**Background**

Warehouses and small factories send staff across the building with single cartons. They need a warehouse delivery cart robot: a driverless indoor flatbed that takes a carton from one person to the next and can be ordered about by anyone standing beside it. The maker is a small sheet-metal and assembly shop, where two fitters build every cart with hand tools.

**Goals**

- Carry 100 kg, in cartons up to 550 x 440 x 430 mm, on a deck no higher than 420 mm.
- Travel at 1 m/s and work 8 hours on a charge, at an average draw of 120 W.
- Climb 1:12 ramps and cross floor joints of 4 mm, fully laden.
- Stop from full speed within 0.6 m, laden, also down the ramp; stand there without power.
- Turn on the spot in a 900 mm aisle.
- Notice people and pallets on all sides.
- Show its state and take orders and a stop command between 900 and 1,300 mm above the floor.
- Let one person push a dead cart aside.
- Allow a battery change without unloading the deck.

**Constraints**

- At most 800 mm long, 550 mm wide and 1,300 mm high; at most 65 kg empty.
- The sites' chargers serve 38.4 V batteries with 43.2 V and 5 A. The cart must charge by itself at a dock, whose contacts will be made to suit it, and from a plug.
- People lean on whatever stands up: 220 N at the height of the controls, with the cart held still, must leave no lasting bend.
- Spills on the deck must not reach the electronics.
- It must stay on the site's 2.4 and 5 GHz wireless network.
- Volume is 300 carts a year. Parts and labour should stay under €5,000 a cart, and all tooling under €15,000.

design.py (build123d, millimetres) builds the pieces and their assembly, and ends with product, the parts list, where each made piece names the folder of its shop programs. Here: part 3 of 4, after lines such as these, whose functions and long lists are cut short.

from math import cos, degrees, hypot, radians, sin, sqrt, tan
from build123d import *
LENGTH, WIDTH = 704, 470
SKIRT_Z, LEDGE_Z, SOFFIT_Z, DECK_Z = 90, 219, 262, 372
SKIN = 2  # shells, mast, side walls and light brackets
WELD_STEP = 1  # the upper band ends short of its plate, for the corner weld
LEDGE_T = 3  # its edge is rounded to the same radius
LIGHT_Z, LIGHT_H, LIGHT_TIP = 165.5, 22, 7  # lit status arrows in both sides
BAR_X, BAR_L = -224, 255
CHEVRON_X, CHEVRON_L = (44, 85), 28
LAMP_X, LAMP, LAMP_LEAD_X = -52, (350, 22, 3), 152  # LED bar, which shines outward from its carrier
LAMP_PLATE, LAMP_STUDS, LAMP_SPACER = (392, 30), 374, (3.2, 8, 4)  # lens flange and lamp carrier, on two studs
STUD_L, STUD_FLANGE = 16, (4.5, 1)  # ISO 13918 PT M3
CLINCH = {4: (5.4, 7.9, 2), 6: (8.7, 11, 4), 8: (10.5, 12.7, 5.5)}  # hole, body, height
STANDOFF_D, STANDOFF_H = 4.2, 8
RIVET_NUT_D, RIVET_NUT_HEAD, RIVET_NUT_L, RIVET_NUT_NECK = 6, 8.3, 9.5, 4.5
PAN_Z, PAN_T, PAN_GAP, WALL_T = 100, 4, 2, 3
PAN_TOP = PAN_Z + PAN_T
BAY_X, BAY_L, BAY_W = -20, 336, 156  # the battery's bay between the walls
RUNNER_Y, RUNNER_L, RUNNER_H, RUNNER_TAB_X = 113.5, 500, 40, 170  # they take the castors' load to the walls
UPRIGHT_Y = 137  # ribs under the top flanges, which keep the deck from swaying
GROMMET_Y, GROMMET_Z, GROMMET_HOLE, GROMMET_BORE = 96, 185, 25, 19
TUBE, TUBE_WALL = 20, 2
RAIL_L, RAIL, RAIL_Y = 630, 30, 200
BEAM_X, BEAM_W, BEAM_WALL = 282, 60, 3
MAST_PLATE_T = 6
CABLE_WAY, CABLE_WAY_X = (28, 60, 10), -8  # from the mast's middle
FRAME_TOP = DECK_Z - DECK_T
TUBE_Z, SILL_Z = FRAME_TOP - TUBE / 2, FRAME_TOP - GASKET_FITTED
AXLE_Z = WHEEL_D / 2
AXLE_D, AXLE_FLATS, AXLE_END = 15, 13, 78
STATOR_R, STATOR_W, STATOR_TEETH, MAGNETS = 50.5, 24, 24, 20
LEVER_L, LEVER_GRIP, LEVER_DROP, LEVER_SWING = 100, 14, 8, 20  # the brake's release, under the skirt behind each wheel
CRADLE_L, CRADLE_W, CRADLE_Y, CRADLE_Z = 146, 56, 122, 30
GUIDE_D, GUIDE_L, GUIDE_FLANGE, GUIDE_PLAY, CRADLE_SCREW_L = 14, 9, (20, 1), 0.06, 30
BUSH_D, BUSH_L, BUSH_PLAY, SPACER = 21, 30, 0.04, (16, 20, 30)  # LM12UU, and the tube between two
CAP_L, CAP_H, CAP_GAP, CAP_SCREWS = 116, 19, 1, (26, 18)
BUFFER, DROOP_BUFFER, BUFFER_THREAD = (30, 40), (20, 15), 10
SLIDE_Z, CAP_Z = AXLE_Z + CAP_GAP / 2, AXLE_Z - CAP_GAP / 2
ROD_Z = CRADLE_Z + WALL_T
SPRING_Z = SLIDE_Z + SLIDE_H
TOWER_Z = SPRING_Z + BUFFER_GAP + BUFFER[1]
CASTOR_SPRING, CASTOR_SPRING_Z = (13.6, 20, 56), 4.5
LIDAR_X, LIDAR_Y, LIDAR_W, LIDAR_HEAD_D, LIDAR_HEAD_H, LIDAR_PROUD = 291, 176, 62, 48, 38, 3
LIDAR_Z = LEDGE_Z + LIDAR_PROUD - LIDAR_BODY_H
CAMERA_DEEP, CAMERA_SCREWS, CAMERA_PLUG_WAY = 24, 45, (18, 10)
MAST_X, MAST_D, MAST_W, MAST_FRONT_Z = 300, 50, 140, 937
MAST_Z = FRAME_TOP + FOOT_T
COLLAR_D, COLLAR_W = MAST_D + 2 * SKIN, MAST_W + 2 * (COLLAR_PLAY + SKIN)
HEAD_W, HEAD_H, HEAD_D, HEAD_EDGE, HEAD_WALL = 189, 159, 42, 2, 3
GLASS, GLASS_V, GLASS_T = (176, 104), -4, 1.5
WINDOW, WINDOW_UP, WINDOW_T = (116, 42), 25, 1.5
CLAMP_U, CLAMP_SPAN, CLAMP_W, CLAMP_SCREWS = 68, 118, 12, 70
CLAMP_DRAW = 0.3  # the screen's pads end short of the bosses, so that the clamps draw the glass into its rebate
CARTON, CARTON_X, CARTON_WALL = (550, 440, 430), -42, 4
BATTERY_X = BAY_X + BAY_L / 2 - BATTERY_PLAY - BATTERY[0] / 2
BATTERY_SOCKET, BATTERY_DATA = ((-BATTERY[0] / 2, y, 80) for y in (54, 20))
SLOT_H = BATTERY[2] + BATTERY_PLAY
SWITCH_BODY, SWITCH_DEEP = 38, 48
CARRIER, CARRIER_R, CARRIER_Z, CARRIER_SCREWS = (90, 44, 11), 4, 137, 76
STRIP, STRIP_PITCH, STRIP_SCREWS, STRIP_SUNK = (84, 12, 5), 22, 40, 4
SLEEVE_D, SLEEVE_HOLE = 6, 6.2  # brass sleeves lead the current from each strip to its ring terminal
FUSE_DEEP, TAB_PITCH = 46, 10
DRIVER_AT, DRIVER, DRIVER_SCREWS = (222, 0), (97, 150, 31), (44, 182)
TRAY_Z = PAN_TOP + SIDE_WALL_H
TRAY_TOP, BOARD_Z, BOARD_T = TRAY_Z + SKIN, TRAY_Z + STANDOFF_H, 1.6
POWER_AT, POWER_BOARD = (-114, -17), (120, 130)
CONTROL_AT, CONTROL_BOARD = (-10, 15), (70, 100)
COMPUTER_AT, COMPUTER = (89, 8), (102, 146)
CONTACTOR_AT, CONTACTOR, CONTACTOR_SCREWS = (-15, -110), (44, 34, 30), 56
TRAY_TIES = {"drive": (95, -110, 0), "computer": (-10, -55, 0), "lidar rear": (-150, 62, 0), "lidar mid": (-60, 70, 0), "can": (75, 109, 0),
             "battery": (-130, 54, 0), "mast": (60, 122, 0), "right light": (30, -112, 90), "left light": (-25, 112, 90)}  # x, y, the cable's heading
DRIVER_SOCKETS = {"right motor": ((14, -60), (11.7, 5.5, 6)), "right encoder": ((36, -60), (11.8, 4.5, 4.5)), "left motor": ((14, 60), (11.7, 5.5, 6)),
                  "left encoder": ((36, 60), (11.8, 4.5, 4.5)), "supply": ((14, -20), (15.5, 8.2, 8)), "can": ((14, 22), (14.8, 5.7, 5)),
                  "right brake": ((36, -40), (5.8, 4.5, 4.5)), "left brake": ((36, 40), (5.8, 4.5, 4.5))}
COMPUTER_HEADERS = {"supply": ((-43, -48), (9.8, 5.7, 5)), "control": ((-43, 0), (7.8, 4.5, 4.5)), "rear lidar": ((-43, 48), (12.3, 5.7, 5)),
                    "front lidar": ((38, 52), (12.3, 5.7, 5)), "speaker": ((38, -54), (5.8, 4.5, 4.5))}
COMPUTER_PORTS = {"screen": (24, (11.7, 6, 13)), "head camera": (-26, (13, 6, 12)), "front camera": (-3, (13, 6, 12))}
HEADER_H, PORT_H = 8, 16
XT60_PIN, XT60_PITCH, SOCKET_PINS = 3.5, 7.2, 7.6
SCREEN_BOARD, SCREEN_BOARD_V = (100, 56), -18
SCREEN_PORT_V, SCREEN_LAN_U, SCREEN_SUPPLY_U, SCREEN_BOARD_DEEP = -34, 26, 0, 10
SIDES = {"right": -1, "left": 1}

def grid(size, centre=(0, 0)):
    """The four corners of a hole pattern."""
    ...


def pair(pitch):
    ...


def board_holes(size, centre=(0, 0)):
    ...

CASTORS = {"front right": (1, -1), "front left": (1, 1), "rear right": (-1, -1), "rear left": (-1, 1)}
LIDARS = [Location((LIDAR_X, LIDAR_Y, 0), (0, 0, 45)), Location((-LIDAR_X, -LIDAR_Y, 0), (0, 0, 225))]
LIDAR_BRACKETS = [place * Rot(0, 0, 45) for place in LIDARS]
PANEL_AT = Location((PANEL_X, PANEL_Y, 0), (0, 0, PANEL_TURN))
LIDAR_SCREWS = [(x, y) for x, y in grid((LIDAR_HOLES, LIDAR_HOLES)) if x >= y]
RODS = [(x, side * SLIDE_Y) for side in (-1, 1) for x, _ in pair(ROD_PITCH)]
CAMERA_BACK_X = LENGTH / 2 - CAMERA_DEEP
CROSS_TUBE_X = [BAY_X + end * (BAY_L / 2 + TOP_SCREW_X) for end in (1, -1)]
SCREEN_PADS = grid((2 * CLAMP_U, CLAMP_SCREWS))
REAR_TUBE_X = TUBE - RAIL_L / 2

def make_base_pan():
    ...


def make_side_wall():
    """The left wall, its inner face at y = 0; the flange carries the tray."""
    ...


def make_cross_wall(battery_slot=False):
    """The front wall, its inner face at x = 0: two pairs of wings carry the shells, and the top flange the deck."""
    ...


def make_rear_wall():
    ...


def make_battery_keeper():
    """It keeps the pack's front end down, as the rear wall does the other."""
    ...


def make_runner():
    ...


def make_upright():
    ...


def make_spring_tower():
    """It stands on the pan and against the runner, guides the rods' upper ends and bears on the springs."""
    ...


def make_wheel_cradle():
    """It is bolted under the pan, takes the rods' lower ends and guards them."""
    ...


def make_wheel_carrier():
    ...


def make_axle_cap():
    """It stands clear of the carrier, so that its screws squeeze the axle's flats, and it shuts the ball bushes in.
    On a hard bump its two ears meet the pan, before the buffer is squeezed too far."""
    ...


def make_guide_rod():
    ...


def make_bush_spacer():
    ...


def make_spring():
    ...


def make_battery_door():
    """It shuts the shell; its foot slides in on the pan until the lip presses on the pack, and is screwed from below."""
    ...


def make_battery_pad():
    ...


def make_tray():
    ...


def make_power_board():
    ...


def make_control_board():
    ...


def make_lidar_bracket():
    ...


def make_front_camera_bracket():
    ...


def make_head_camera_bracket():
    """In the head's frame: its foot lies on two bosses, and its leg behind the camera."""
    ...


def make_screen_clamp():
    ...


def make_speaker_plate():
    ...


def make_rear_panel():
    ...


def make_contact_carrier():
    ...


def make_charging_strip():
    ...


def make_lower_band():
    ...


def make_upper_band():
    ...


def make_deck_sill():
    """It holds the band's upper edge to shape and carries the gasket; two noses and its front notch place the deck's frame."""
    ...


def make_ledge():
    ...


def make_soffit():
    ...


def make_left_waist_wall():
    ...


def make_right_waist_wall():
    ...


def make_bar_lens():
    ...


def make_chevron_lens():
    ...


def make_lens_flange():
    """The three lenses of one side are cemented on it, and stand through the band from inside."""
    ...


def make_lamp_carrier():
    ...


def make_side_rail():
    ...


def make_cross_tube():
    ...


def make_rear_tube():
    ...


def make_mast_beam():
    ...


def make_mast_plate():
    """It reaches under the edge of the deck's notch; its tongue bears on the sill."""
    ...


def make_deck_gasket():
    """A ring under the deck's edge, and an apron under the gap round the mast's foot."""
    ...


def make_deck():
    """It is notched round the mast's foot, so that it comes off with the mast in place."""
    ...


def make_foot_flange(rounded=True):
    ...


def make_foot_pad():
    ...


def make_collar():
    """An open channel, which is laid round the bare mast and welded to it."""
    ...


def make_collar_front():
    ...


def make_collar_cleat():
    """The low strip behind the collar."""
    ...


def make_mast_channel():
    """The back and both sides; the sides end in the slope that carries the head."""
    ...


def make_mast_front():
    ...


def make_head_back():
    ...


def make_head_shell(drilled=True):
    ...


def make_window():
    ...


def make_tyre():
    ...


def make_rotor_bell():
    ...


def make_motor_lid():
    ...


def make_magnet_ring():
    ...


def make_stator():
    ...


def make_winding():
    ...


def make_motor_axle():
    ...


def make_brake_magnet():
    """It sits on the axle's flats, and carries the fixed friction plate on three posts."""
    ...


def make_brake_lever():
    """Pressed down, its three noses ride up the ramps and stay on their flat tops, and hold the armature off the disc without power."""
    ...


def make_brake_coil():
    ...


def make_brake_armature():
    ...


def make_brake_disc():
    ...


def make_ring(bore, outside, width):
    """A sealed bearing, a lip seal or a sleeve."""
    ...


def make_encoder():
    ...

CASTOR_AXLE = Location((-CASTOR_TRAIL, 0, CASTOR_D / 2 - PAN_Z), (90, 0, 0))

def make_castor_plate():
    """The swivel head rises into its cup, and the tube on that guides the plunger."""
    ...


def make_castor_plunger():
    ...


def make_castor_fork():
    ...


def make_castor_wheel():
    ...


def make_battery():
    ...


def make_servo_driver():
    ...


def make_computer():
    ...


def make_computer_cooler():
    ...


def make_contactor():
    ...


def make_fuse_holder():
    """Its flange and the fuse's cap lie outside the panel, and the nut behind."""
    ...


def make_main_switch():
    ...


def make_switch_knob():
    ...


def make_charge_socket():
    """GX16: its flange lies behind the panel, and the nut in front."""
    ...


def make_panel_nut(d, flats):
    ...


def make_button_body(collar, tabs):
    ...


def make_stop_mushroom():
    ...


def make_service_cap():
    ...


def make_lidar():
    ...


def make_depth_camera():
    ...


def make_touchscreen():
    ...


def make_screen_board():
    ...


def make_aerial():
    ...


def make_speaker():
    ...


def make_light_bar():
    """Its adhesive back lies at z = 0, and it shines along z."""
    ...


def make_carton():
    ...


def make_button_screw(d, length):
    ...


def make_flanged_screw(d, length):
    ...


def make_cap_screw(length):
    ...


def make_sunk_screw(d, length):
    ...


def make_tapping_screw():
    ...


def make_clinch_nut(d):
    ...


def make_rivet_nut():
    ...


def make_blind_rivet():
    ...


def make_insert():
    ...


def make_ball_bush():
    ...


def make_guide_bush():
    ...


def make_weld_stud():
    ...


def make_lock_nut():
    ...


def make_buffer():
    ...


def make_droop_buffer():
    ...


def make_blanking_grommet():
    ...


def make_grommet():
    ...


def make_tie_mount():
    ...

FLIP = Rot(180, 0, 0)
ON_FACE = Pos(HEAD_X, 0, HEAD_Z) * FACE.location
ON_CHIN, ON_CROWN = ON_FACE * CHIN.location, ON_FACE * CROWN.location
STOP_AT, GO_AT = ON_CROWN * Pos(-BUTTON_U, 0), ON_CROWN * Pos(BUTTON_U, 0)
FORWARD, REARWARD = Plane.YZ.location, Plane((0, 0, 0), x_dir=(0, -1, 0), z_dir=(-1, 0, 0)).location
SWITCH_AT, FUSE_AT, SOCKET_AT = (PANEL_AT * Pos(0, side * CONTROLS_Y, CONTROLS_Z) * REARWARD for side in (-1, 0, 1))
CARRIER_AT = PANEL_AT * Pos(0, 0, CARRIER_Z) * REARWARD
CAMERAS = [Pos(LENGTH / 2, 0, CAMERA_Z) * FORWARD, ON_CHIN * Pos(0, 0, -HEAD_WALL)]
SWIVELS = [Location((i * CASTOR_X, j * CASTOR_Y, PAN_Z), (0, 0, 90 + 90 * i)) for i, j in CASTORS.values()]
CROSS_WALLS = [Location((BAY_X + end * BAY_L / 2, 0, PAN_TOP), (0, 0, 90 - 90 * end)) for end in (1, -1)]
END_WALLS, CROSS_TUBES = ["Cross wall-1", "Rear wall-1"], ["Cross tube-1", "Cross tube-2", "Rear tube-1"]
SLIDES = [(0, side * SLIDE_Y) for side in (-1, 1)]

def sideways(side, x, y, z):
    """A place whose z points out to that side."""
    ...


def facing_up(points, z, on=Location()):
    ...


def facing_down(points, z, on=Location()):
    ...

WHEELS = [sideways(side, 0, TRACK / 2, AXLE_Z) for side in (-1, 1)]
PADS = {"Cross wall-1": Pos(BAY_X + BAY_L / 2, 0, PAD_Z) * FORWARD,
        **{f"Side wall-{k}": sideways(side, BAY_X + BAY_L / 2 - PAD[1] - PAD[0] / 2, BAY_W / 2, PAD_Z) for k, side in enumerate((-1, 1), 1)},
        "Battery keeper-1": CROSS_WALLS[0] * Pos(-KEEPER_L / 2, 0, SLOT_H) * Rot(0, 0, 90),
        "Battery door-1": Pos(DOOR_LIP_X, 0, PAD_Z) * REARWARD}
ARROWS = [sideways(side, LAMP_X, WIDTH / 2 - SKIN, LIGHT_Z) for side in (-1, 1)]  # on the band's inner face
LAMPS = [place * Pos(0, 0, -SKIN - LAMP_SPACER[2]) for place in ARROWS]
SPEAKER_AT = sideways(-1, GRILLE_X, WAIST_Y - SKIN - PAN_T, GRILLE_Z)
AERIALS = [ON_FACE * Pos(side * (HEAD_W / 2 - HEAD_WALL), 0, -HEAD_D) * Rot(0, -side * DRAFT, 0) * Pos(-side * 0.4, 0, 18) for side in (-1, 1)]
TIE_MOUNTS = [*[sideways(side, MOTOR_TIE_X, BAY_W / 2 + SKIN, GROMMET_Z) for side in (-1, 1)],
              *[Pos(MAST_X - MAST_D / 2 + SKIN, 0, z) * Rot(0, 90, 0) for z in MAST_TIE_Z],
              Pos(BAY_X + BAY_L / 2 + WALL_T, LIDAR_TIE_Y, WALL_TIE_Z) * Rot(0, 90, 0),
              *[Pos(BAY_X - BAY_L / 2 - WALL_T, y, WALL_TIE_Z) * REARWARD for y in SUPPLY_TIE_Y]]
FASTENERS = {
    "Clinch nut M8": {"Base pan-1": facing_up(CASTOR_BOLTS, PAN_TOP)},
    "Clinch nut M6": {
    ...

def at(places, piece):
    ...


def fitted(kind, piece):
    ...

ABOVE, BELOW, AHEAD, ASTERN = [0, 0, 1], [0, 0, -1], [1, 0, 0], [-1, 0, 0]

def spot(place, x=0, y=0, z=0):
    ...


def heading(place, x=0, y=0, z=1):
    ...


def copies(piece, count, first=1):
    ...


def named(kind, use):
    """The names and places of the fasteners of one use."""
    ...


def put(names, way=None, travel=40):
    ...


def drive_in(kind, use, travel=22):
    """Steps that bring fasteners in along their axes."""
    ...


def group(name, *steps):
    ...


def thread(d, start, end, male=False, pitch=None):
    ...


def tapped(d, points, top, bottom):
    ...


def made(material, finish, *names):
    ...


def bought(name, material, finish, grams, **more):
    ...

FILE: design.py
# ---------------------------------------------------------------- Wiring
# Rails
#   PACK 38.4 V, 10 A, 15 A at the peak: battery > 20 A fuse on the rear panel > power board J1
#   Charge 43.2 V, 5 A: strips or socket > power board J3 > a diode each > 7.5 A fuse > PACK; it charges with the main switch on or off
#   VBAT: PACK > J6 > main switch > J6; it feeds all that follows
#   DRIVE, 9 A: VBAT > J7 > contactor > J7 > J2 > servo driver; a relay and 22 ohms charge it first, and a suppressor clamps it.
#   J7 has four ways and J6 two, so that the contactor's plug and the main switch's can't be swapped
#   +12V, 3 A: power board U1, behind a 3 A fuse > 3 A slow fuse > computer and lidars (J4); 2 A fuse > control board (J5) > screen, lights, contactor coil, stop input
#   +5V, 0.8 A: power board U2 > 1.5 A fuse > the computer's USB ports (J4) > cameras
#   +3V3, 50 mA: control board U2 > controller, inertial sensor, CAN
# Units
#   Hub motors, encoders and brakes (24 V, 0.35 A each): servo driver, by the motor harnesses; without DRIVE the brakes close.
#   Each brake's lever opens it by hand, and a switch in its coil's lead with it: the driver then reports an open brake and won't start.
#   The driver takes orders from control board J3 by CAN, and the battery reports its charge, current and temperature to J8
#   Stop button: by the mast harness, one contact straight to the driver's stop input, which stops the laden robot in 0.5 s, down a 1:12 ramp in 0.95;
#   the other feeds a delay in hardware, which drops the contactor's coil (J5) after 1 s. If DRIVE then stays up, the controller won't start again
#   Charger's plug: it bridges the socket's pins 2 and 3 (CORD), which opens the contactor's coil in hardware;
#   a suppressor at power board J3, then 10k and a clamp on the control board, let pin 3 bear sparks and 43 V of either sign
#   Service button: control board J2; lights: J6 and J7; computer: J4
#   Lidars (serial), cameras (USB), screen (Ethernet), speaker and the cooler's fan: computer

ACROSS = [0, 1, 0]


def end(on, by, place, point=(0, 0, 0), out=(0, 0, 1), row=(1, 0, 0), **more):
    return {"on": on, "by": by, "at": spot(place, *point), "out": heading(place, *out), "row": heading(place, *row), **more}


def power(ref):
    return {"board": "Power board-1", "ref": ref}


def control(ref):
    return {"board": "Control board-1", "ref": ref}


def on_driver(socket, by):
    return end("Servo driver-1", by, Pos(*DRIVER_AT, PAN_TOP), (*DRIVER_SOCKETS[socket][0], DRIVER[2]), row=ACROSS)


def on_computer(socket, by):
    place = Pos(*COMPUTER_AT, BOARD_Z + BOARD_T)
    if socket in COMPUTER_PORTS:
        return end("Computer-1", by, place, (COMPUTER[0] / 2, COMPUTER_PORTS[socket][0], PORT_H / 2), AHEAD, ACROSS)
    return end("Computer-1", by, place, (*COMPUTER_HEADERS[socket][0], HEADER_H), row=ACROSS)


def tray_tie(name, bundle):
    x, y, turn = TRAY_TIES[name]
    return {"tie": "Tray-1", "at": [x, y, TRAY_TOP + bundle / 2 + 0.3], "along": ACROSS if turn else AHEAD}


def mount_tie(k, bundle, **more):
    return {"tie": f"Tie mount-{k}", "at": spot(TIE_MOUNTS[k - 1], z=5.3 + bundle / 2), "along": heading(TIE_MOUNTS[k - 1], 1, 0, 0), **more}


def straight(*cores):
    """Wires from pin to like pin between the ends a and b."""
    return [[net, f"a.{k}", f"b.{k}", size, amps] for k, (net, size, amps) in enumerate(cores, 1)]


def lead(name, after, a, b, way, holds=None, **conductors):
    return {"name": name, "after": after, "ends": {"a": a, "b": b}, "holds": holds or {}, "runs": [["a", *way, "b"]], **conductors}


def motor_harness(k, name, side, after):
    phases = {"U": "yellow", "V": "green", "W": "blue"}
    signals = {"ENC5V": "red", "ENCA": "white", "ENCB": "grey", "ENCPWM": "orange", "ENCGND": "black"}
    brake = {"BRAKE+": "brown", "BRAKE-": "violet"}
    pins = {net: spot(WHEELS[k - 1] * Rot(0, 0, 36 * n), 2.5, 0, -AXLE_END) for n, net in enumerate([*phases, *signals, *brake])}
    return {"name": f"{name.capitalize()} motor", "after": after,
            "ends": {"axle": end(f"Motor axle-{k}", "lead", WHEELS[k - 1], (0, 0, -AXLE_END), BELOW, pins=pins), "phases": on_driver(f"{name} motor", "MR30"),
                     "encoder": on_driver(f"{name} encoder", "JST PH 5"), "brake": on_driver(f"{name} brake", "JST PH 2")},
            "holds": {"tie": {"tie": f"Tie mount-{k}", "at": spot(TIE_MOUNTS[k - 1], z=10), "along": AHEAD}, "fork": {"at": [195, side * 84, 190], "along": AHEAD}},
            "runs": [{"via": ["axle", 215, [6, side * 92, 112], [55, side * 92, 175], "tie", 65, "fork"], "cover": "braid"},
                     ["fork", 75, "phases"], ["fork", 95, "encoder"], ["fork", 110, "brake"]],
            "wires": [[net, f"axle.{net}", f"{plug}.{n}", f"{size} {colour}", amps]
                      for plug, nets, size, amps in (("phases", phases, "AWG18 silicone", 7), ("encoder", signals, "AWG26 flex", 0.05), ("brake", brake, "AWG26 flex", 0.35))
                      for n, (net, colour) in enumerate(nets.items(), 1)]}


def like_cores(*cores):
    """A cable's cores, from pin to like pin."""
    return [[net, str(n), str(n), colour, amps] for n, (net, colour, amps) in enumerate(cores, 1)]


def lidar_lead(k, name, after, way, holds=None):
    cores = like_cores(("+12V", "red", 0.2), ("TX", "white", 0.01), ("RX", "green", 0.01), ("GND", "black", 0.2))
    socket = end(f"Lidar-{k}", "JST XH 4", LIDARS[k - 1], (-LIDAR_W / 2, 0, LIDAR_Z + 14), ASTERN, ACROSS)
    return lead(name.capitalize(), after, socket, on_computer(name, "JST XH 4"), way, holds,
                cables=[{"kind": "4x0.14 screened cable", "d": 3.6, "from": "a", "to": "b", "cores": cores}])


BUTTON_WIRES = [("+12V", 2, "stop.1", "orange"), ("STOP1", 6, "stop.2", "yellow"), ("STOP2", 3, "stop.3", "violet"),
                ("GND", 7, "stop.4", "black"), ("BUTTON", 4, "go.1", "green"), ("GND", 8, "go.2", "black")]  # net, the control board's pin, tab, colour


def head_plug(way, mate, **more):
    """One half of the plug pair at which the buttons part from the mast."""
    return {"by": "Micro-Fit 2x3", "at": spot(ON_FACE, -22, -12, -28), "out": heading(ON_FACE, 0, way, 0), "row": ACROSS, "mates": mate, **more}


def button_harness():
    def tabs(on, place, rows):
        pins = {str(n): spot(place, x, y, -32) for n, (x, y) in enumerate([(x, y) for x in (-3.5, 3.5) for y in rows], 1)}
        return end(on, "solder", place, (0, 0, -32), BELOW, pins=pins)

    return {"name": "Buttons", "after": "Aerial-1",
            "ends": {"plug": head_plug(1, "Mast.buttons"), "stop": tabs("Stop button-1", STOP_AT, (-3.5, 3.5)), "go": tabs("Service button-1", GO_AT, (0,))},
            "runs": [["plug", 60, "stop"], ["plug", 95, "go"]],
            "wires": [[net, f"plug.{n}", tab, f"AWG24 {colour}", 0.01] for n, (net, _, tab, colour) in enumerate(BUTTON_WIRES, 1)]}


def mast_harness():
    """It is tied into the mast on the bench, and plugged in at the tray once the mast stands."""
    def on_screen(by, u, high):
        return end("Screen board-1", by, ON_FACE, (u, SCREEN_PORT_V, -SCREEN_BOARD_DEEP - high), BELOW)

    later = {"after": "@mast"}
    return {"name": "Mast", "after": "Tie mount-4",
            "ends": {"ctl": control("J2") | later, "lan": on_computer("screen", "RJ45") | later, "usb": on_computer("head camera", "USB-A") | later,
                     "screen": on_screen("JST XH 2", SCREEN_SUPPLY_U, 9), "screen lan": on_screen("RJ45", SCREEN_LAN_U, 15),
                     "camera": end("Depth camera-2", "USB-C", CAMERAS[1], (0, 0, -CAMERA_DEEP), BELOW), "buttons": head_plug(-1, "Buttons.plug")},
            "holds": {"tray": tray_tie("mast", 5.5) | later, "foot": {"at": [245, 16, 300], "along": [0.8, 0, 0.6]},
                      "low": mount_tie(3, 8.6), "high": mount_tie(4, 8.6), "neck": {"at": [MAST_X - 14, -8, 975], "along": ABOVE}},
            "runs": [{"via": ["ctl", 115, "tray", 235, [149, 98, 270], "foot"], "cover": "braid"}, ["lan", 100, "foot"], ["usb", 105, [200, -8, 280], "foot"],
                     {"via": ["foot", 170, [MAST_X + CABLE_WAY_X, 4, 350], "low", 475, "high"], "cover": "braid"},
                     ["high", 150, [286, 52, 968], "screen lan"], ["high", 190, [298, -50, 965], [290, -28, 1006], "camera"],
                     ["high", 80, "neck", 70, "screen"], ["neck", 70, spot(ON_FACE, -20, -40, -45), "buttons"]],
            "wires": [["+12V", "ctl.1", "screen.1", "AWG22 red", 0.7], ["GND", "ctl.5", "screen.2", "AWG22 black", 0.7]]
            + [[net, f"ctl.{pin}", f"buttons.{n}", f"AWG24 {colour}", 0.01] for n, (net, pin, _, colour) in enumerate(BUTTON_WIRES, 1)],
            "cables": [{"kind": "Cat6 slim patch cable", "d": 3.8, "from": "lan", "to": "screen lan"}, {"kind": "USB cable", "d": 3.6, "from": "usb", "to": "camera", "amps": 0.4}]}

def harnesses():
    base, shell = named("Button screw M4", "tray")[0][0], named("Flanged screw M4", "lower shell")[0][0]
    contactor, pack = Pos(*CONTACTOR_AT, TRAY_TOP + CONTACTOR[2]), Pos(BATTERY_X, 0, PAN_TOP)
    red, black = "AWG12 silicone red", "AWG12 silicone black"
    lamp = straight(("+12V", "AWG26 red", 0.15), ("LIGHT", "AWG26 black", 0.15))
    can = [("CANH", "yellow", 0.05), ("CANL", "green", 0.05), ("GND", "black", 0.05), ("+12V", "red", 0.05)]

    def tabs(name, on, place, deep):
        return {f"{name} {tab}": end(on, "spade 6.3", place, (0, side * TAB_PITCH / 2, -deep), BELOW) for tab, side in (("in", -1), ("out", 1))}

    return [
        # It crosses over the battery's slot on the rear wall; only the pack's own leads hang in its way
        {"name": "Supply", "after": base,
         "ends": {"pack": end("Battery-1", "XT60", pack, BATTERY_SOCKET, ASTERN, ACROSS, after="Battery-1"),
                  **tabs("fuse", "Fuse holder-1", FUSE_AT, FUSE_DEEP), **tabs("switch", "Main switch-1", SWITCH_AT, SWITCH_DEEP),
                  **{pole: end(f"Long screw M4-{k}", "ring M4", CARRIER_AT, (-STRIP_SCREWS / 2, j * STRIP_PITCH / 2, 0), AHEAD, BELOW) for pole, k, j in (("plus", 2, 1), ("minus", 1, -1))},
                  "socket": end("Charge socket-1", "solder", SOCKET_AT, (0, 0, -WALL_T - 12), BELOW,
                                pins={str(n + 1): spot(SOCKET_AT * Rot(0, 0, 120 * n), SOCKET_PINS / 2, 0, -WALL_T - 12) for n in range(3)}),
                  "inlet": power("J1"), "loop": power("J6"), "charge": power("J3")},
         "holds": {"strips": {"at": [-284, 166, 196], "along": ABOVE}, "panel": {"at": [-228, 114, 228], "along": [0.6, -0.7, 0.4]},
                   "left": mount_tie(6, 12.4), "right": mount_tie(7, 12.4), "riser": {"at": [-212, -30, 256], "along": [-0.2, -0.6, 0.8]}},
         "runs": [["plus", 82, "strips"], ["minus", 102, "strips"], ["socket", 40, "strips"], ["strips", 92, "panel"],
                  ["fuse in", 88, "panel"], ["fuse out", 78, "panel"], ["switch in", 80, "panel"], ["switch out", 70, "panel"], ["pack", 120, [-250, 75, 195], "panel"],
                  {"via": ["panel", 48, "left", 73, "right", 50, "riser"], "cover": "braid"},
                  ["riser", 130, [-195, -55, 310], "inlet"], ["riser", 165, [-189, -84, 308], "loop"], ["riser", 105, [-190, -28, 305], "charge"]],
         "wires": [["CELLS", "pack.2", "fuse in.1", red, 10], ["PACK", "fuse out.1", "inlet.2", red, 10], ["GND", "pack.1", "inlet.1", black, 10],
                   ["PACK", "loop.1", "switch in.1", red, 10], ["VBAT", "switch out.1", "loop.2", red, 10],
                   ["DOCK", "plus.1", "charge.1", "AWG18 silicone orange", 5], ["GND", "minus.1", "charge.4", "AWG18 silicone black", 5],
                   ["JACK", "socket.1", "charge.3", "AWG18 silicone red", 5], ["GND", "socket.2", "charge.6", "AWG18 silicone black", 5],
                   ["CORD", "socket.3", "charge.5", "AWG24 white", 0.01]]},
        {"name": "Contactor", "after": base,
         "ends": {"board": power("J7"), **{tab: end("Contactor-1", "spade 6.3", contactor, (x, -6, 8), row=ACROSS) for tab, x in (("in", -12), ("out", 12))}},
         "holds": {"fork": {"at": [-62, -100, 318], "along": AHEAD}},
         "runs": [["board", 66, "fork", 50, "in"], ["fork", 90, [-25, -108, 332], "out"]],
         "wires": [["VBAT", "board.1", "in.1", red, 9], ["DRIVE", "out.1", "board.2", red, 9]]},
        {"name": "Drive supply", "after": base,
         "ends": {"board": power("J2"), "driver": on_driver("supply", "XT60")},
         "holds": {"tie": tray_tie("drive", 8.5)},
         "runs": [{"via": ["board", 205, [-35, -74, 305], [35, -85, 275], "tie", 255, [149, -92, 262], [222, -35, 225], "driver"], "cover": "braid"}],
         "wires": [["DRIVE", "board.2", "driver.2", red, 9], ["GND", "board.1", "driver.1", black, 9]]},
        *[motor_harness(k, name, side, base) for k, (name, side) in enumerate(SIDES.items(), 1)],
        lead("Computer supply", base, power("J4"), on_computer("supply", "JST XH 3"), [75, "tie", 75], {"tie": tray_tie("computer", 3)},
             wires=straight(("+12V_PC", "AWG22 red", 1.8), ("GND", "AWG22 black", 2.6), ("+5V_PC", "AWG22 orange", 0.8))),
        lead("Board link", base, power("J5"), control("J1"), [40],
             wires=straight(("+12V_CB>+12V", "AWG22 red", 1.2), ("GND", "AWG22 black", 1.2), ("VSENSE", "AWG24 white", 0.01), ("DSENSE", "AWG24 grey", 0.01),
                            ("BSENSE", "AWG24 yellow", 0.01), ("CORD", "AWG24 green", 0.01), ("PRE", "AWG24 blue", 0.02))),
        lead("Computer link", base, control("J4"), on_computer("control", "JST PH 3"), [40],
             wires=straight(("TX", "AWG26 white", 0.01), ("RX", "AWG26 green", 0.01), ("GND", "AWG26 black", 0.01))),
        lead("Contactor coil", base, control("J5"), end("Contactor-1", "JST XH 2", contactor, (0, 11, 0)), [95],
             wires=straight(("+12V", "AWG24 red", 0.2), ("COIL", "AWG24 blue", 0.2))),
        lead("CAN", base, control("J3"), on_driver("can", "JST XH 5"), [125, [26, 80, 280], "tie", 275, [149, 88, 258], [222, 35, 215]], {"tie": tray_tie("can", 4.2)},
             cables=[{"kind": "5x0.14 twisted cable", "d": 4.2, "from": "a", "to": "b", "cores": like_cores(*can, ("STOP2", "violet", 0.01))}]),
        lead("Battery data", base, end("Battery-1", "Micro-Fit 2x2", pack, BATTERY_DATA, ASTERN, ACROSS, after="Battery-1"), control("J8"),
             [205, [-240, 28, 200], [-232, 44, 244], [-189, 54, 254], "tie", 125], {"tie": tray_tie("battery", 3.9)},
             cables=[{"kind": "4x0.14 twisted cable", "d": 3.9, "from": "a", "to": "b", "cores": like_cores(*can)}]),
        lidar_lead(1, "front lidar", base, [145, [190, 118, 200], "tie", 140, [148, 80, 305]], {"tie": mount_tie(5, 3.6)}),
        lidar_lead(2, "rear lidar", base, [330, [-244, -115, 222], [-256, 30, 258], [-189, 62, 256], "rear", 95, "mid", 140, [15, 70, 290]],
                   {"rear": tray_tie("lidar rear", 3.6), "mid": tray_tie("lidar mid", 3.6)}),
        *[lead(f"{name.capitalize()} light", shell, end(f"Light bar-{k}", "lead", LAMPS[k - 1], (LAMP_LEAD_X, -side * LAMP[1] / 2, LAMP[2] / 2), (0, -side, 0), pitch=1.5), control(f"J{5 + k}"),
               [first, "tape", 115, [TRAY_TIES[f"{name} light"][0], side * 138, 253], "tie", last],
               {"tape": {"by": "tape", "on": "Ledge-1", "at": [TRAY_TIES[f"{name} light"][0] + 40, side * 190, LEDGE_Z - LEDGE_T - 1.2], "along": ACROSS},
                "tie": tray_tie(f"{name} light", 3)}, wires=lamp) for k, name, side, first, last in ((1, "right", -1, 80, 105), (2, "left", 1, 125, 70))],
        lead("Speaker", shell, end("Speaker-1", "lead", SPEAKER_AT, (0, 0, -17), BELOW, pitch=2), on_computer("speaker", "JST PH 2"),
             [125, [188, -125, 234], "tape", 115, [156, -48, 255], [142, -46, 290]], {"tape": {"by": "tape", "on": "Cross wall-1", "at": [BAY_X + BAY_L / 2 + WALL_T + 1.2, -80, 232], "along": ACROSS}},
             wires=straight(("SPK+", "AWG26 red", 0.6), ("SPK-", "AWG26 black", 0.6))),
        lead("Front camera", "@upper shell", on_computer("front camera", "USB-A"), end("Depth camera-1", "USB-C", CAMERAS[0], (0, 0, -CAMERA_DEEP), BELOW), [150],
             cables=[{"kind": "USB cable", "d": 3.6, "from": "a", "to": "b", "amps": 0.4}]),
        *[lead(f"{name.capitalize()} aerial", "Aerial-1", end(f"Aerial-{k}", "lead", AERIALS[k - 1], (-side * 0.4, 0, 0), (-side, 0, 0), ACROSS),
               end("Screen board-1", "U.FL", ON_FACE, (side * 44, -10, -SCREEN_BOARD_DEEP - BOARD_T - 1), BELOW, ACROSS, exit=[0, side, 0]), [50],
               cables=[{"kind": "coax", "d": 1.13, "from": "a", "to": "b"}]) for k, (name, side) in enumerate(SIDES.items(), 1)],
        button_harness(),
        mast_harness(),
    ]


if __name__ == "__main__":
    assembly = Compound(children=[
        Pos(0, 0, PAN_Z) * make_base_pan(),  # Base pan-1
        *at([Location((BAY_X, side * BAY_W / 2, PAN_TOP), (0, 0, 90 - 90 * side)) for side in (-1, 1)], make_side_wall()),  # Side wall
        CROSS_WALLS[0] * make_cross_wall(),  # Cross wall-1
        CROSS_WALLS[1] * make_rear_wall(),  # Rear wall-1
        CROSS_WALLS[0] * Pos(0, 0, SLOT_H) * make_battery_keeper(),  # Battery keeper-1
        *at([wall * Location((WALL_T, side * UPRIGHT_Y, 0), (90, 0, 0)) for wall in CROSS_WALLS for side in (-1, 1)], make_upright()),  # Upright
        *at([Location((0, side * RUNNER_Y, PAN_TOP), (90, 0, 0)) for side in (-1, 1)], make_runner()),  # Runner
        *at(facing_up(SLIDES, PAN_TOP), make_spring_tower()),  # Spring tower
        *at([Location((0, side * CRADLE_Y, CRADLE_Z), (0, 0, 90 - 90 * side)) for side in (-1, 1)], make_wheel_cradle()),  # Wheel cradle
        *at(facing_up(SLIDES, SLIDE_Z), make_wheel_carrier()),  # Wheel carrier
        *at(facing_down(SLIDES, CAP_Z), make_axle_cap()),  # Axle cap
        *at(facing_up(RODS, CAP_Z + BUSH_L + SPACER[2]) + facing_up(RODS, CAP_Z), make_ball_bush()),  # Ball bush
        *at(facing_up(RODS, CAP_Z + BUSH_L), make_bush_spacer()),  # Bush spacer
        *at(facing_up(RODS, ROD_Z), make_guide_rod()),  # Guide rod
        *at(facing_up(RODS, SPRING_Z), make_spring()),  # Spring
        *at(facing_up(SLIDES, TOWER_Z), make_buffer()),  # Buffer
        *at(facing_up(SLIDES, CAP_Z - CAP_H), make_droop_buffer()),  # Droop buffer
        *at(WHEELS, make_tyre()),  # Tyre
        *at(WHEELS, make_rotor_bell()),  # Rotor bell
        *at(WHEELS, make_motor_lid()),  # Motor lid
        *at(WHEELS, make_magnet_ring()),  # Magnet ring
        *at(WHEELS, make_stator()),  # Stator
        *at(WHEELS, make_winding()),  # Winding
        *at(WHEELS, make_motor_axle()),  # Motor axle
        *at(WHEELS, make_brake_magnet()),  # Brake magnet
        *at(WHEELS, make_brake_coil()),  # Brake coil
        *at(WHEELS, make_brake_armature()),  # Brake armature
        *at(WHEELS, make_brake_disc()),  # Brake disc
        *at([place * Rot(0, 0, -side * LEVER_DROP) for place, side in zip(WHEELS, (-1, 1))], make_brake_lever()),  # Brake lever
        *at([place * Pos(0, 0, -STATOR_W / 2) for place in WHEELS], make_encoder()),  # Encoder
        *at([place * Pos(0, 0, 19) for place in WHEELS], make_ring(15.04, 32, 9)),  # Outer wheel bearing
        *at([place * Pos(0, 0, -27) for place in WHEELS], make_ring(17.04, 35, 10)),  # Inner wheel bearing
        *at([place * Pos(0, 0, -32) for place in WHEELS], make_ring(17, 28, 5)),  # Lip seal
        *at(SWIVELS, make_castor_plate()),  # Castor plate
        *at(SWIVELS, make_castor_plunger()),  # Castor plunger
        *at([place * Pos(0, 0, CASTOR_SPRING_Z) for place in SWIVELS], make_ring(*CASTOR_SPRING)),  # Castor spring
        *at(SWIVELS, make_castor_fork()),  # Castor fork
        *at([place * CASTOR_AXLE for place in SWIVELS], make_castor_wheel()),  # Castor wheel
        *at(PADS.values(), make_battery_pad()),  # Battery pad
        Pos(BATTERY_X, 0, PAN_TOP) * make_battery(),  # Battery-1
        Pos(0, 0, PAN_TOP) * make_battery_door(),  # Battery door-1
        Pos(*DRIVER_AT, PAN_TOP) * make_servo_driver(),  # Servo driver-1
        FUSE_AT * make_fuse_holder(),  # Fuse holder-1
        PANEL_AT * Pos(0, 0, PAN_TOP) * make_rear_panel(),  # Rear panel-1
        CARRIER_AT * make_contact_carrier(),  # Contact carrier-1
        *at([CARRIER_AT * Pos(0, j * STRIP_PITCH / 2, CARRIER[2] - STRIP_SUNK) for j in (1, -1)], make_charging_strip()),  # Charging strip
        *at(facing_up(grid((STRIP_SCREWS, STRIP_PITCH)), 0, CARRIER_AT), make_ring(4.2, SLEEVE_D, CARRIER[2] - STRIP_SUNK)),  # Contact sleeve
        SWITCH_AT * make_main_switch(),  # Main switch-1
        SWITCH_AT * make_switch_knob(),  # Switch knob-1
        SWITCH_AT * FLIP * make_panel_nut(22, 27),  # Switch nut-1
        SOCKET_AT * Pos(0, 0, -WALL_T) * make_charge_socket(),  # Charge socket-1
        *at([SOCKET_AT * FLIP] + [p * Pos(0, 0, -HEAD_WALL) for p in (STOP_AT, GO_AT)] + [FUSE_AT * Pos(0, 0, -WALL_T)], make_panel_nut(16, 18)),  # Panel nut
        *at([place * Pos(0, 0, PAN_TOP) for place in LIDAR_BRACKETS], make_lidar_bracket()),  # Lidar bracket
        *at([place * Pos(0, 0, LIDAR_Z) for place in LIDARS], make_lidar()),  # Lidar
        *at([Pos(BAY_X + BAY_L / 2 + WALL_T, side * GROMMET_Y, GROMMET_Z) * FORWARD for side in (-1, 1)], make_grommet()),  # Grommet
        *at(TIE_MOUNTS, make_tie_mount()),  # Tie mount
        Pos(0, 0, TRAY_Z) * make_tray(),  # Tray-1
        Pos(*POWER_AT, BOARD_Z) * make_power_board(),  # Power board-1
        Pos(*CONTROL_AT, BOARD_Z) * make_control_board(),  # Control board-1
        Pos(*COMPUTER_AT, BOARD_Z) * make_computer(),  # Computer-1
        Pos(*COMPUTER_AT, BOARD_Z + BOARD_T) * make_computer_cooler(),  # Computer cooler-1
        Pos(*CONTACTOR_AT, TRAY_TOP) * make_contactor(),  # Contactor-1
        Pos(0, 0, SKIRT_Z) * make_lower_band(),  # Lower band-1
        Pos(0, 0, LEDGE_Z - LEDGE_T) * make_ledge(),  # Ledge-1
        Pos(0, 0, LEDGE_Z) * make_right_waist_wall(),  # Right waist wall-1
        Location((0, 0, LEDGE_Z), (0, 0, 180)) * make_left_waist_wall(),  # Left waist wall-1
        *at(LAMPS, make_light_bar()),  # Light bar
        *at([place * Pos(0, 0, -SKIN) for place in LAMPS], make_lamp_carrier()),  # Lamp carrier
        *at([place * Pos(0, 0, -SKIN) for place in ARROWS], make_lens_flange()),  # Lens flange
        *at([sideways(side, BAR_X, WIDTH / 2 - SKIN, LIGHT_Z) for side in (-1, 1)], make_bar_lens()),  # Bar lens
        *at([sideways(side, x, WIDTH / 2 - SKIN, LIGHT_Z) for side in (-1, 1) for x in CHEVRON_X], make_chevron_lens()),  # Chevron lens
        SPEAKER_AT * make_speaker_plate(),  # Speaker plate-1
        SPEAKER_AT * make_speaker(),  # Speaker-1
        Pos(0, 0, SOFFIT_Z + WELD_STEP) * make_upper_band(),  # Upper band-1
        Pos(0, 0, SOFFIT_Z) * make_soffit(),  # Soffit-1
        Pos(0, 0, SILL_Z - SKIN) * make_deck_sill(),  # Deck sill-1
        *at([place * Pos(0, 0, SOFFIT_Z) for place in LIDARS], make_blanking_grommet()),  # Blanking grommet
        Pos(CAMERA_BACK_X, 0, SOFFIT_Z + SKIN) * make_front_camera_bracket(),  # Front camera bracket-1
        *at(CAMERAS, make_depth_camera()),  # Depth camera
        *at([Location((0, side * RAIL_Y, FRAME_TOP - RAIL / 2), (0, 0, 90 - 90 * side)) for side in (-1, 1)], make_side_rail()),  # Side rail
        *at([Location((x, 0, TUBE_Z), (0, 0, 90)) for x in CROSS_TUBE_X], make_cross_tube()),  # Cross tube
        Location((REAR_TUBE_X, 0, TUBE_Z), (0, 0, 90)) * make_rear_tube(),  # Rear tube-1
        Location((BEAM_X, 0, SILL_Z - MAST_PLATE_T - TUBE / 2), (0, 0, 90)) * make_mast_beam(),  # Mast beam-1
        Pos(MAST_X, 0, SILL_Z - MAST_PLATE_T) * make_mast_plate(),  # Mast plate-1
        Pos(0, 0, SILL_Z) * make_deck_gasket(),  # Deck gasket-1
        Pos(0, 0, FRAME_TOP) * make_deck(),  # Deck-1
        Pos(MAST_X, 0, SILL_Z) * make_foot_pad(),  # Foot pad-1
        Pos(MAST_X, 0, FRAME_TOP) * make_foot_flange(),  # Foot flange-1
        Pos(MAST_X, 0, MAST_Z) * make_collar(),  # Collar-1
        Pos(MAST_X + MAST_D / 2, 0, MAST_Z) * FORWARD * make_collar_front(),  # Collar front-1
        Pos(MAST_X - COLLAR_D / 2, 0, MAST_Z) * REARWARD * make_collar_cleat(),  # Collar cleat-1
        Pos(MAST_X, 0, MAST_Z) * make_mast_channel(),  # Mast channel-1
        Pos(MAST_X + MAST_D / 2 - SKIN, 0, MAST_Z) * FORWARD * make_mast_front(),  # Mast front-1
        ON_FACE * Pos(0, 0, -HEAD_D) * make_head_back(),  # Head back-1
        ON_FACE * make_head_shell(),  # Head shell-1
        ON_FACE * Pos(0, GLASS_V) * make_touchscreen(),  # Touchscreen-1
        ON_FACE * Pos(0, 0, -SCREEN_BOARD_DEEP) * make_screen_board(),  # Screen board-1
        *at(facing_down(pair(2 * CLAMP_U), -SCREEN_BOARD_DEEP, ON_FACE * Pos(0, GLASS_V)), make_screen_clamp()),  # Screen clamp
        *at(AERIALS, make_aerial()),  # Aerial
        ON_CHIN * Pos(0, 0, -WINDOW_T) * make_window(),  # Window-1
        ON_FACE * make_head_camera_bracket(),  # Head camera bracket-1
        STOP_AT * make_button_body(collar=5, tabs=4),  # Stop button-1
        STOP_AT * make_stop_mushroom(),  # Stop mushroom-1
        GO_AT * make_button_body(collar=10, tabs=2),  # Service button-1
        GO_AT * make_service_cap(),  # Service cap-1
        *fitted("Clinch nut M8", make_clinch_nut(8)),  # Clinch nut M8
        *fitted("Clinch nut M6", make_clinch_nut(6)),  # Clinch nut M6
        *fitted("Clinch nut M4", make_clinch_nut(4)),  # Clinch nut M4
        *fitted("Standoff", make_ring(3, STANDOFF_D, STANDOFF_H)),  # Standoff
        *fitted("Insert", make_insert()),  # Insert
        *fitted("Rivet nut", make_rivet_nut()),  # Rivet nut
        *fitted("Guide bush", make_guide_bush()),  # Guide bush
        *fitted("Weld stud", make_weld_stud()),  # Weld stud
        *fitted("Lamp spacer", make_ring(*LAMP_SPACER)),  # Lamp spacer
        *fitted("Lamp nut", make_lock_nut()),  # Lamp nut
        *fitted("Button screw M8", make_button_screw(8, 12)),  # Button screw M8
        *fitted("Button screw M6", make_button_screw(6, 12)),  # Button screw M6
        *fitted("Button screw M4", make_button_screw(4, 8)),  # Button screw M4
        *fitted("Flanged screw M6", make_flanged_screw(6, CRADLE_SCREW_L)),  # Flanged screw M6
        *fitted("Flanged screw M4", make_flanged_screw(4, 10)),  # Flanged screw M4
        *fitted("Blind rivet", make_blind_rivet()),  # Blind rivet
        *fitted("Long screw M4", make_button_screw(4, 12)),  # Long screw M4
        *fitted("Button screw M3", make_button_screw(3, 6)),  # Button screw M3
        *fitted("Cap screw", make_cap_screw(25)),  # Cap screw
        *fitted("Deck screw", make_sunk_screw(4, 12)),  # Deck screw
        *fitted("Foot screw", make_sunk_screw(6, 16)),  # Foot screw
        *fitted("Waist screw", make_sunk_screw(3, 6)),  # Waist screw
        *fitted("Tapping screw", make_tapping_screw()),  # Tapping screw
        Pos(CARTON_X, 0, DECK_Z) * make_carton(),  # Carton-1
    ])

    STEEL, ALUMINIUM = "mild steel S235", "aluminium 5052-H32"
    WHITE, BLACK = "white paint", "black paint"
    MOTOR = "servo hub motor wheel 6.5 inch, 48 V 150 W, 5 N m, with 1024-line encoder and spring-applied brake 12 N m, 24 V, with hand release lever and its switch"
    CASTOR = "spring-loaded swivel castor, plate 100 x 85, 85 x 33 polyurethane, 75 kg, travel 10 mm, preload 70 N, 25 N/mm"
    SCREEN = "7 inch touchscreen module 1024 x 600 with Android board and 2.4 / 5 GHz radio, 12 V 8 W"
    PC = "3.5 inch single-board computer with heat sink and fan, 12 V 15 W"
    SWITCH = "rotary cam switch 0-1 for one 22 mm hole, two poles in series, 48 V DC 20 A, 6.3 mm tabs"
    STOP = "emergency stop button 16 mm, 32 mm head, twist release, 2 NC, 5 A"
    SERVICE = "panel push button 16 mm, momentary, high green cap, 3 A"
    PANEL_THREAD = [thread(16, (0, 0, -0.5), (0, 0, -10), male=True, pitch=1)]
    STANDING = ["Motor axle", "Stator", "Winding", "Encoder", "Brake magnet", "Brake coil", "Brake armature"]
    TURNING = ["Rotor bell", "Tyre", "Motor lid", "Magnet ring", "Outer wheel bearing", "Inner wheel bearing", "Lip seal", "Brake disc"]
    FLOOR_STEP = 5  # what the laden robot climbs from rest
    WHEEL_SPEED = round(degrees(1000 / AXLE_Z))  # 1 m/s
    OUT, BACK = heading(ON_FACE), heading(ON_FACE, z=-1)
    PANEL_OUT, PANEL_IN = heading(CARRIER_AT), heading(CARRIER_AT, z=-1)

    def in_carrier(k):
        """The upper bushes, the spacers and the lower bushes."""
        return [copies(piece, 2, 2 * k + first) for piece, first in (("Ball bush", -1), ("Bush spacer", -1), ("Ball bush", 3))]

    def drive_module(k, name):
        """The carrier sets the rods' pitch while their screws are tightened."""
        return group(f"{name} drive",
                     put(f"Wheel carrier-{k}"), *[put(names, BELOW, 80) for names in in_carrier(k)],
                     put([f"{piece}-{k}" for piece in STANDING + TURNING + ["Brake lever"]], [0, SIDES[name], 0], 60),
                     put(f"Axle cap-{k}", BELOW, 50), *drive_in("Cap screw", name, 35), put(f"Droop buffer-{k}", BELOW),
                     put(copies("Guide rod", 2, 2 * k - 1), BELOW, 190), put(f"Wheel cradle-{k}", BELOW, 70), *drive_in("Button screw M6", f"{name} cradle"),
                     put(copies("Spring", 2, 2 * k - 1), ABOVE, 75))

    def side_light(k, name):
        """The lenses are cemented to their flange in a jig; the spacers clamp it to the band."""
        outward, inward = [0, SIDES[name], 0], [0, -SIDES[name], 0]
        return [group(f"{name} lenses", put(f"Lens flange-{k}"), put(lenses(k), outward)), put(f"@{name} lenses", inward), *drive_in("Lamp spacer", name),
                group(f"{name} lamp", put(f"Lamp carrier-{k}"), put(f"Light bar-{k}", outward)), put(f"@{name} lamp", inward), *drive_in("Lamp nut", name)]

    def lenses(k):
        return [f"Bar lens-{k}"] + copies("Chevron lens", 2, 2 * k - 1)

    def over_sill(pair_of, height):
        return {f"{pair_of} {name} springing": height for name in SIDES}

    product = {
        "name": "Warehouse delivery cart robot, 100 kg",
        "yearly": 300,
        "pieces": {
            **made(STEEL, BLACK, "Base pan", "Side wall", "Cross wall", "Rear wall", "Battery keeper", "Runner", "Upright", "Spring tower", "Wheel cradle", "Rear panel",
                   "Side rail", "Cross tube", "Rear tube", "Mast beam", "Mast plate"),
            **made(STEEL, "zinc steel", "Speaker plate", "Lidar bracket"),
            **made(ALUMINIUM, BLACK, "Deck"),
            **made(ALUMINIUM, WHITE, "Foot flange", "Collar", "Collar front", "Collar cleat", "Deck sill", "Battery door"),
            **made(ALUMINIUM, WHITE, "Lower band", "Ledge", "Right waist wall", "Left waist wall", "Upper band", "Soffit", "Mast channel", "Mast front", "Head back"),
            **made(ALUMINIUM, "aluminium", "Tray", "Front camera bracket", "Head camera bracket", "Screen clamp", "Lamp carrier", "Foot pad"),
            **made("aluminium 6061-T6", "black anodised aluminium", "Wheel carrier", "Axle cap"),
            **made("aluminium 6061-T6", "aluminium", "Bush spacer"),
            **made("hardened shaft steel", "ground steel", "Guide rod"),
            **made("spring steel", "blackened steel", "Spring"),
            **made("foam", "black rubber", "Battery pad", "Deck gasket"),  # soft closed-cell EPDM, self-adhesive
            **made("acetal (POM)", "black plastic", "Contact carrier"),
            **made("brass C260", "nickel", "Charging strip"),
            **made("acrylic", "#9fe3fb plastic", "Bar lens", "Chevron lens"),
            **made("acrylic", "clear", "Lens flange"),
            **made("acrylic", "#3c3c3e plastic", "Window"),  # it passes infrared
            **made("ABS", "white plastic", "Head shell"),
            **made("FR4", "green", "Power board", "Control board"),
            "Tyre": bought(MOTOR, "rubber", "black rubber", 430),
            "Rotor bell": bought(MOTOR, "aluminium", BLACK, 390),
            "Motor lid": bought(MOTOR, "aluminium", BLACK, 110),
            "Magnet ring": bought(MOTOR, "steel", "nickel", 360),
            "Stator": bought(MOTOR, "steel", "steel", 830),
            "Winding": bought(MOTOR, "copper", "copper", 380),
            "Motor axle": bought(MOTOR, "steel", "steel", 135),
            "Brake magnet": bought(MOTOR, "steel", "zinc steel", 510),
            "Brake coil": bought(MOTOR, "copper", "copper", 80),
            "Brake armature": bought(MOTOR, "steel", "steel", 120),
            "Brake disc": bought(MOTOR, "phenolic laminate", "dark grey plastic", 20),
            "Brake lever": bought(MOTOR, "steel", "red paint", 70),
            "Encoder": bought(MOTOR, "FR4", "green plastic", 10),
            "Outer wheel bearing": bought(MOTOR, "steel", "steel", 30),
            "Inner wheel bearing": bought(MOTOR, "steel", "steel", 39),
            "Lip seal": bought(MOTOR, "rubber NBR", "black rubber", 3),
            "Castor plate": bought(CASTOR, "steel", BLACK, 350),
            "Castor plunger": bought(CASTOR, "steel", "ground steel", 175),
            "Castor spring": bought(CASTOR, "spring steel", "blackened steel", 35),
            "Castor fork": bought(CASTOR, "steel", BLACK, 210),
            "Castor wheel": bought(CASTOR, "polyurethane on nylon", "black plastic", 160),
            "Battery": bought("LiFePO4 battery pack 38.4 V 25 Ah 960 Wh, with BMS protection, thermistor, coulomb counter and isolated CAN", "cased cells", "#1f5fbf plastic", 8000),
            "Servo driver": bought("two-channel hub servo driver, 24 to 60 V, 15 A a channel and 30 A at the peak, CAN, stop input, two 24 V brake outputs", "aluminium", "dark grey paint", 420),
            "Computer": bought(PC, "FR4", "green plastic", 150),
            "Computer cooler": bought(PC, "aluminium", "black anodised aluminium", 150),
            "Contactor": bought("DC contactor 60 V 40 A, coil 12 V 2 W", "PBT", "black plastic", 90),
            "Fuse holder": bought("panel fuse holder 16 mm with ceramic fuse 6.3 x 32, 20 A 125 V DC", "PA6", "black plastic", 20, threads=PANEL_THREAD),
            "Main switch": bought(SWITCH, "PA6", "black plastic", 60, threads=[thread(22, (0, 0, 0), (0, 0, 4), male=True, pitch=1)]),
            "Switch nut": bought("panel nut M22 x 1", "PA6", "black plastic", 1, threads=[thread(22, (0, 0, 0), (0, 0, -3), pitch=1)]),
            "Switch knob": bought(SWITCH, "PA6", "red plastic", 3),
            "Charge socket": bought("GX16 panel socket, 3 pins, 7 A", "zinc", "nickel", 12, threads=[thread(16, (0, 0, 0), (0, 0, 11.5), male=True, pitch=1)]),
            "Contact sleeve": bought("round spacer M4 x 7, bore 4.2, outside 6, brass", "brass", "nickel", 1),
            "Panel nut": bought("panel nut M16 x 1", "brass", "nickel", 2, threads=[thread(16, (0, 0, 0), (0, 0, -3), pitch=1)]),
            "Lidar": bought("lidar 905 nm, 25 m, 270 degrees, 12 V 2 W", "PC", "black plastic", 170, threads=tapped(3, LIDAR_SCREWS, 0, 6)),
            "Depth camera": bought("infrared depth camera 79 x 63 degrees, USB 5 V 2 W", "aluminium", "black plastic", 60,
                                   threads=tapped(3, pair(CAMERA_SCREWS), -CAMERA_DEEP, 6 - CAMERA_DEEP)),
            "Touchscreen": bought(SCREEN, "glass", "black plastic", 190,
                                  threads=tapped(3, board_holes(SCREEN_BOARD, (0, SCREEN_BOARD_V - GLASS_V)), -SCREEN_BOARD_DEEP, 5.5 - SCREEN_BOARD_DEEP)
                                  + tapped(3, SCREEN_PADS, CLAMP_DRAW - SCREEN_BOARD_DEEP, CLAMP_DRAW + 5 - SCREEN_BOARD_DEEP)),
            "Screen board": bought(SCREEN, "FR4", "green plastic", 50),
            "Aerial": bought("self-adhesive aerial 2.4 / 5 GHz with coaxial lead", "FR4", "black plastic", 2),
            "Stop button": bought(STOP, "PA6", "black plastic", 10, threads=PANEL_THREAD),
            "Stop mushroom": bought(STOP, "PA6", "red plastic", 6),
            "Service button": bought(SERVICE, "PA6", "black plastic", 9, threads=PANEL_THREAD),
            "Service cap": bought(SERVICE, "PC", "#2f8f4f plastic", 2),

            "Speaker": bought("loudspeaker 40 x 40 x 17, 8 ohm, 3 W", "steel", "black plastic", 40),
            "Light bar": bought("self-adhesive LED light bar 350 x 22 x 3, blue, 12 V 1.5 W", "PC", "white plastic", 28),
            "Weld stud": bought("weld stud M3 x 16, ISO 13918 PT, aluminium AlMg3", ALUMINIUM, "aluminium", 0.3, threads=[thread(3, (0, 0, 2), (0, 0, STUD_L), male=True)]),
            "Lamp spacer": bought("round spacer M3 x 4, bore 3.2, outside 8, nylon", "PA6", "white plastic", 0.2),
            "Lamp nut": {"bought": "ISO10511 M3"},
            "Guide bush": bought("flanged plain bush 12 x 14 x 9, flange 20, plastic", "filled pa6 with solid lubricant", "dark grey plastic", 0.8),
            "Ball bush": bought("linear ball bush 12 x 21 x 30, standard, 410 N", "bearing steel", "ground steel", 32),
            "Buffer": bought("natural rubber buffer 30 x 40, 55 Shore A, 65 N/mm, 400 N steady, tapped M8", "rubber", "black rubber", 42, threads=tapped(8, [(0, 0)], 0, -BUFFER_THREAD)),
            "Droop buffer": bought("rubber bump stop 20 x 15, stud M6 x 10", "rubber", "black rubber", 11, threads=[thread(6, (0, 0, 0), (0, 0, BUFFER_THREAD), male=True)]),
            "Blanking grommet": bought("closed EPDM grommet, groove 90 x 2", "rubber", "white plastic", 22),
            "Grommet": bought("open EPDM cable grommet, groove 25 x 3, bore 19", "rubber", "black rubber", 3),
            "Tie mount": bought("self-adhesive cable tie mount 19 x 19", "PA6", "white plastic", 1),
            "Carton": bought("corrugated carton 550 x 440 x 430", "corrugated board", "#cfcab2 paint", 800, prop=True),  # empty: its 100 kg are the rated load below
            **{f"Flanged screw M{d}": bought(f"flanged button head socket screw ISO 7380-2 M{d} x {length}", "steel", "zinc steel", grams,
                                             threads=[thread(d, (0, 0, 0), (0, 0, -length), male=True)]) for d, length, grams in ((6, CRADLE_SCREW_L, 7.8), (4, 10, 1.6))},
            "Blind rivet": bought("blind rivet 3.2 x 8, dome, aluminium, grip 3.5 to 5", "aluminium", "aluminium", 0.4, set=True),
            "Clinch nut M8": bought("self-clinching nut M8, hole 10.5", "steel", "zinc steel", 4, threads=tapped(8, [(0, 0)], CLINCH[8][2], -0.9)),
            "Rivet nut": bought("blind rivet nut M4, countersunk head, knurled, sheet 1.5-3.5, steel", "steel", "zinc steel", 1.3,
                                threads=tapped(4, [(0, 0)], -RIVET_NUT_NECK, -RIVET_NUT_L)),
            "Button screw M8": {"bought": "ISO7380 M8x12"},
            "Clinch nut M6": {"bought": "CLINCH M6"},
            "Clinch nut M4": {"bought": "CLINCH M4"},
            "Standoff": {"bought": "STANDOFF M3x8"},
            "Insert": {"bought": "INSERT M3x5"},
            "Button screw M6": {"bought": "ISO7380 M6x12", "finish": "zinc steel"},
            "Button screw M4": {"bought": "ISO7380 M4x8"},
            "Long screw M4": {"bought": "ISO7380 M4x12"},
            "Button screw M3": {"bought": "ISO7380 M3x6"},
            "Cap screw": {"bought": "ISO4762 M6x25"},
            "Deck screw": {"bought": "ISO10642 M4x12", "finish": "zinc steel"},
            "Foot screw": {"bought": "ISO10642 M6x16", "finish": "zinc steel"},
            "Waist screw": {"bought": "ISO10642 M3x6", "finish": "zinc steel"},
            "Tapping screw": {"bought": "TAPPING 2.9x9.5"},
        },
        "bodies": {
            "chassis": ["Base pan-1"],
            **{f"{name} carrier": [f"{piece}-{k}" for piece in ["Wheel carrier", "Axle cap", "Droop buffer"] + STANDING] + sum(in_carrier(k), copies("Cap screw", 4, 4 * k - 3))
               for k, name in enumerate(SIDES, 1)},
            **{f"{name} hub": [f"{piece}-{k}" for piece in TURNING] for k, name in enumerate(SIDES, 1)},
            **{f"{name} lever": [f"Brake lever-{k}"] for k, name in enumerate(SIDES, 1)},
            **{f"{name} plunger": [f"Castor plunger-{k}"] for k, name in enumerate(CASTORS, 1)},
            **{f"{name} fork": [f"Castor fork-{k}"] for k, name in enumerate(CASTORS, 1)},
            **{f"{name} roller": [f"Castor wheel-{k}"] for k, name in enumerate(CASTORS, 1)},
            "mushroom": ["Stop mushroom-1"],
            "green cap": ["Service cap-1"],
            "knob": ["Switch knob-1"],
        },
        "joins": [
            # MIG welds of the frame and the deck frame
            *[[piece, "Base pan-1", "weld"] for piece in copies("Side wall", 2) + END_WALLS + copies("Runner", 2) + copies("Spring tower", 2)],
            *[[f"Spring tower-{k}", f"Runner-{k}", "weld"] for k in (1, 2)],
            *[[f"{piece}-{k}", wall, "weld"] for piece in ("Side wall", "Runner") for k in (1, 2) for wall in END_WALLS],
            *[[f"Upright-{k}", other, "weld"] for k in range(1, 5) for other in (END_WALLS[k > 2], "Base pan-1")],
            *[["Battery keeper-1", wall, "weld"] for wall in copies("Side wall", 2) + END_WALLS[:1]],
            *[[tube, f"Side rail-{k}", "weld"] for tube in CROSS_TUBES + ["Mast beam-1"] for k in (1, 2)],
            ["Mast plate-1", "Mast beam-1", "weld"],
            # TIG welds of the shells and the mast, dressed before coating
            *[[piece, "Ledge-1", "weld"] for piece in ("Lower band-1", "Right waist wall-1", "Left waist wall-1")],
            *[[stud, "Lower band-1", "weld"] for stud in copies("Weld stud", 4)],  # by capacitor discharge, which leaves no mark outside
            ["Upper band-1", "Soffit-1", "weld"], ["Deck sill-1", "Upper band-1", "weld"],  # the sill all round, from below
            ["Mast front-1", "Mast channel-1", "weld"], ["Head back-1", "Mast channel-1", "weld"],
            ["Collar-1", "Mast channel-1", "weld"], ["Collar front-1", "Mast front-1", "weld"], ["Collar front-1", "Collar-1", "weld"], ["Collar cleat-1", "Collar-1", "weld"],
            *[[piece, "Foot flange-1", "weld"] for piece in ("Collar-1", "Collar front-1", "Collar cleat-1")],
            # Nuts and standoffs are clinched, rivet nuts folded behind the wall, knurled inserts melted and bushes pressed in; all have their holes' size
            *[[name, host, "press"] for kind in ("Clinch nut M8", "Clinch nut M6", "Clinch nut M4", "Standoff", "Rivet nut", "Insert", "Guide bush")
              for host in FASTENERS[kind] for name, _ in named(kind, host)],
            # Acrylic cement
            *[[lens, f"Lens flange-{k}", "glue"] for k in (1, 2) for lens in lenses(k)],
            # Adhesive tape
            *[[f"Light bar-{k}", f"Lamp carrier-{k}", "glue"] for k in (1, 2)],
            *[[f"Lens flange-{k}", "Lower band-1", "glue"] for k in (1, 2)],
            *[["Deck gasket-1", land, "glue"] for land in ("Deck sill-1", "Mast plate-1")],
            *[[piece, "Head shell-1", "glue"] for piece in ("Touchscreen-1", "Window-1", "Aerial-1", "Aerial-2")],
            *[[f"Tie mount-{k}", host, "glue"] for k, host in enumerate(("Side wall-1", "Side wall-2", "Mast channel-1", "Mast channel-1", "Cross wall-1", "Rear wall-1", "Rear wall-1"), 1)],
            *[[f"Battery pad-{k}", host, "glue"] for k, host in enumerate(PADS, 1)],
            ["Computer cooler-1", "Computer-1", "glue"],  # it comes fixed to the computer, on thermal paste
            ["Carton-1", "Deck-1", "rests"],
        ],
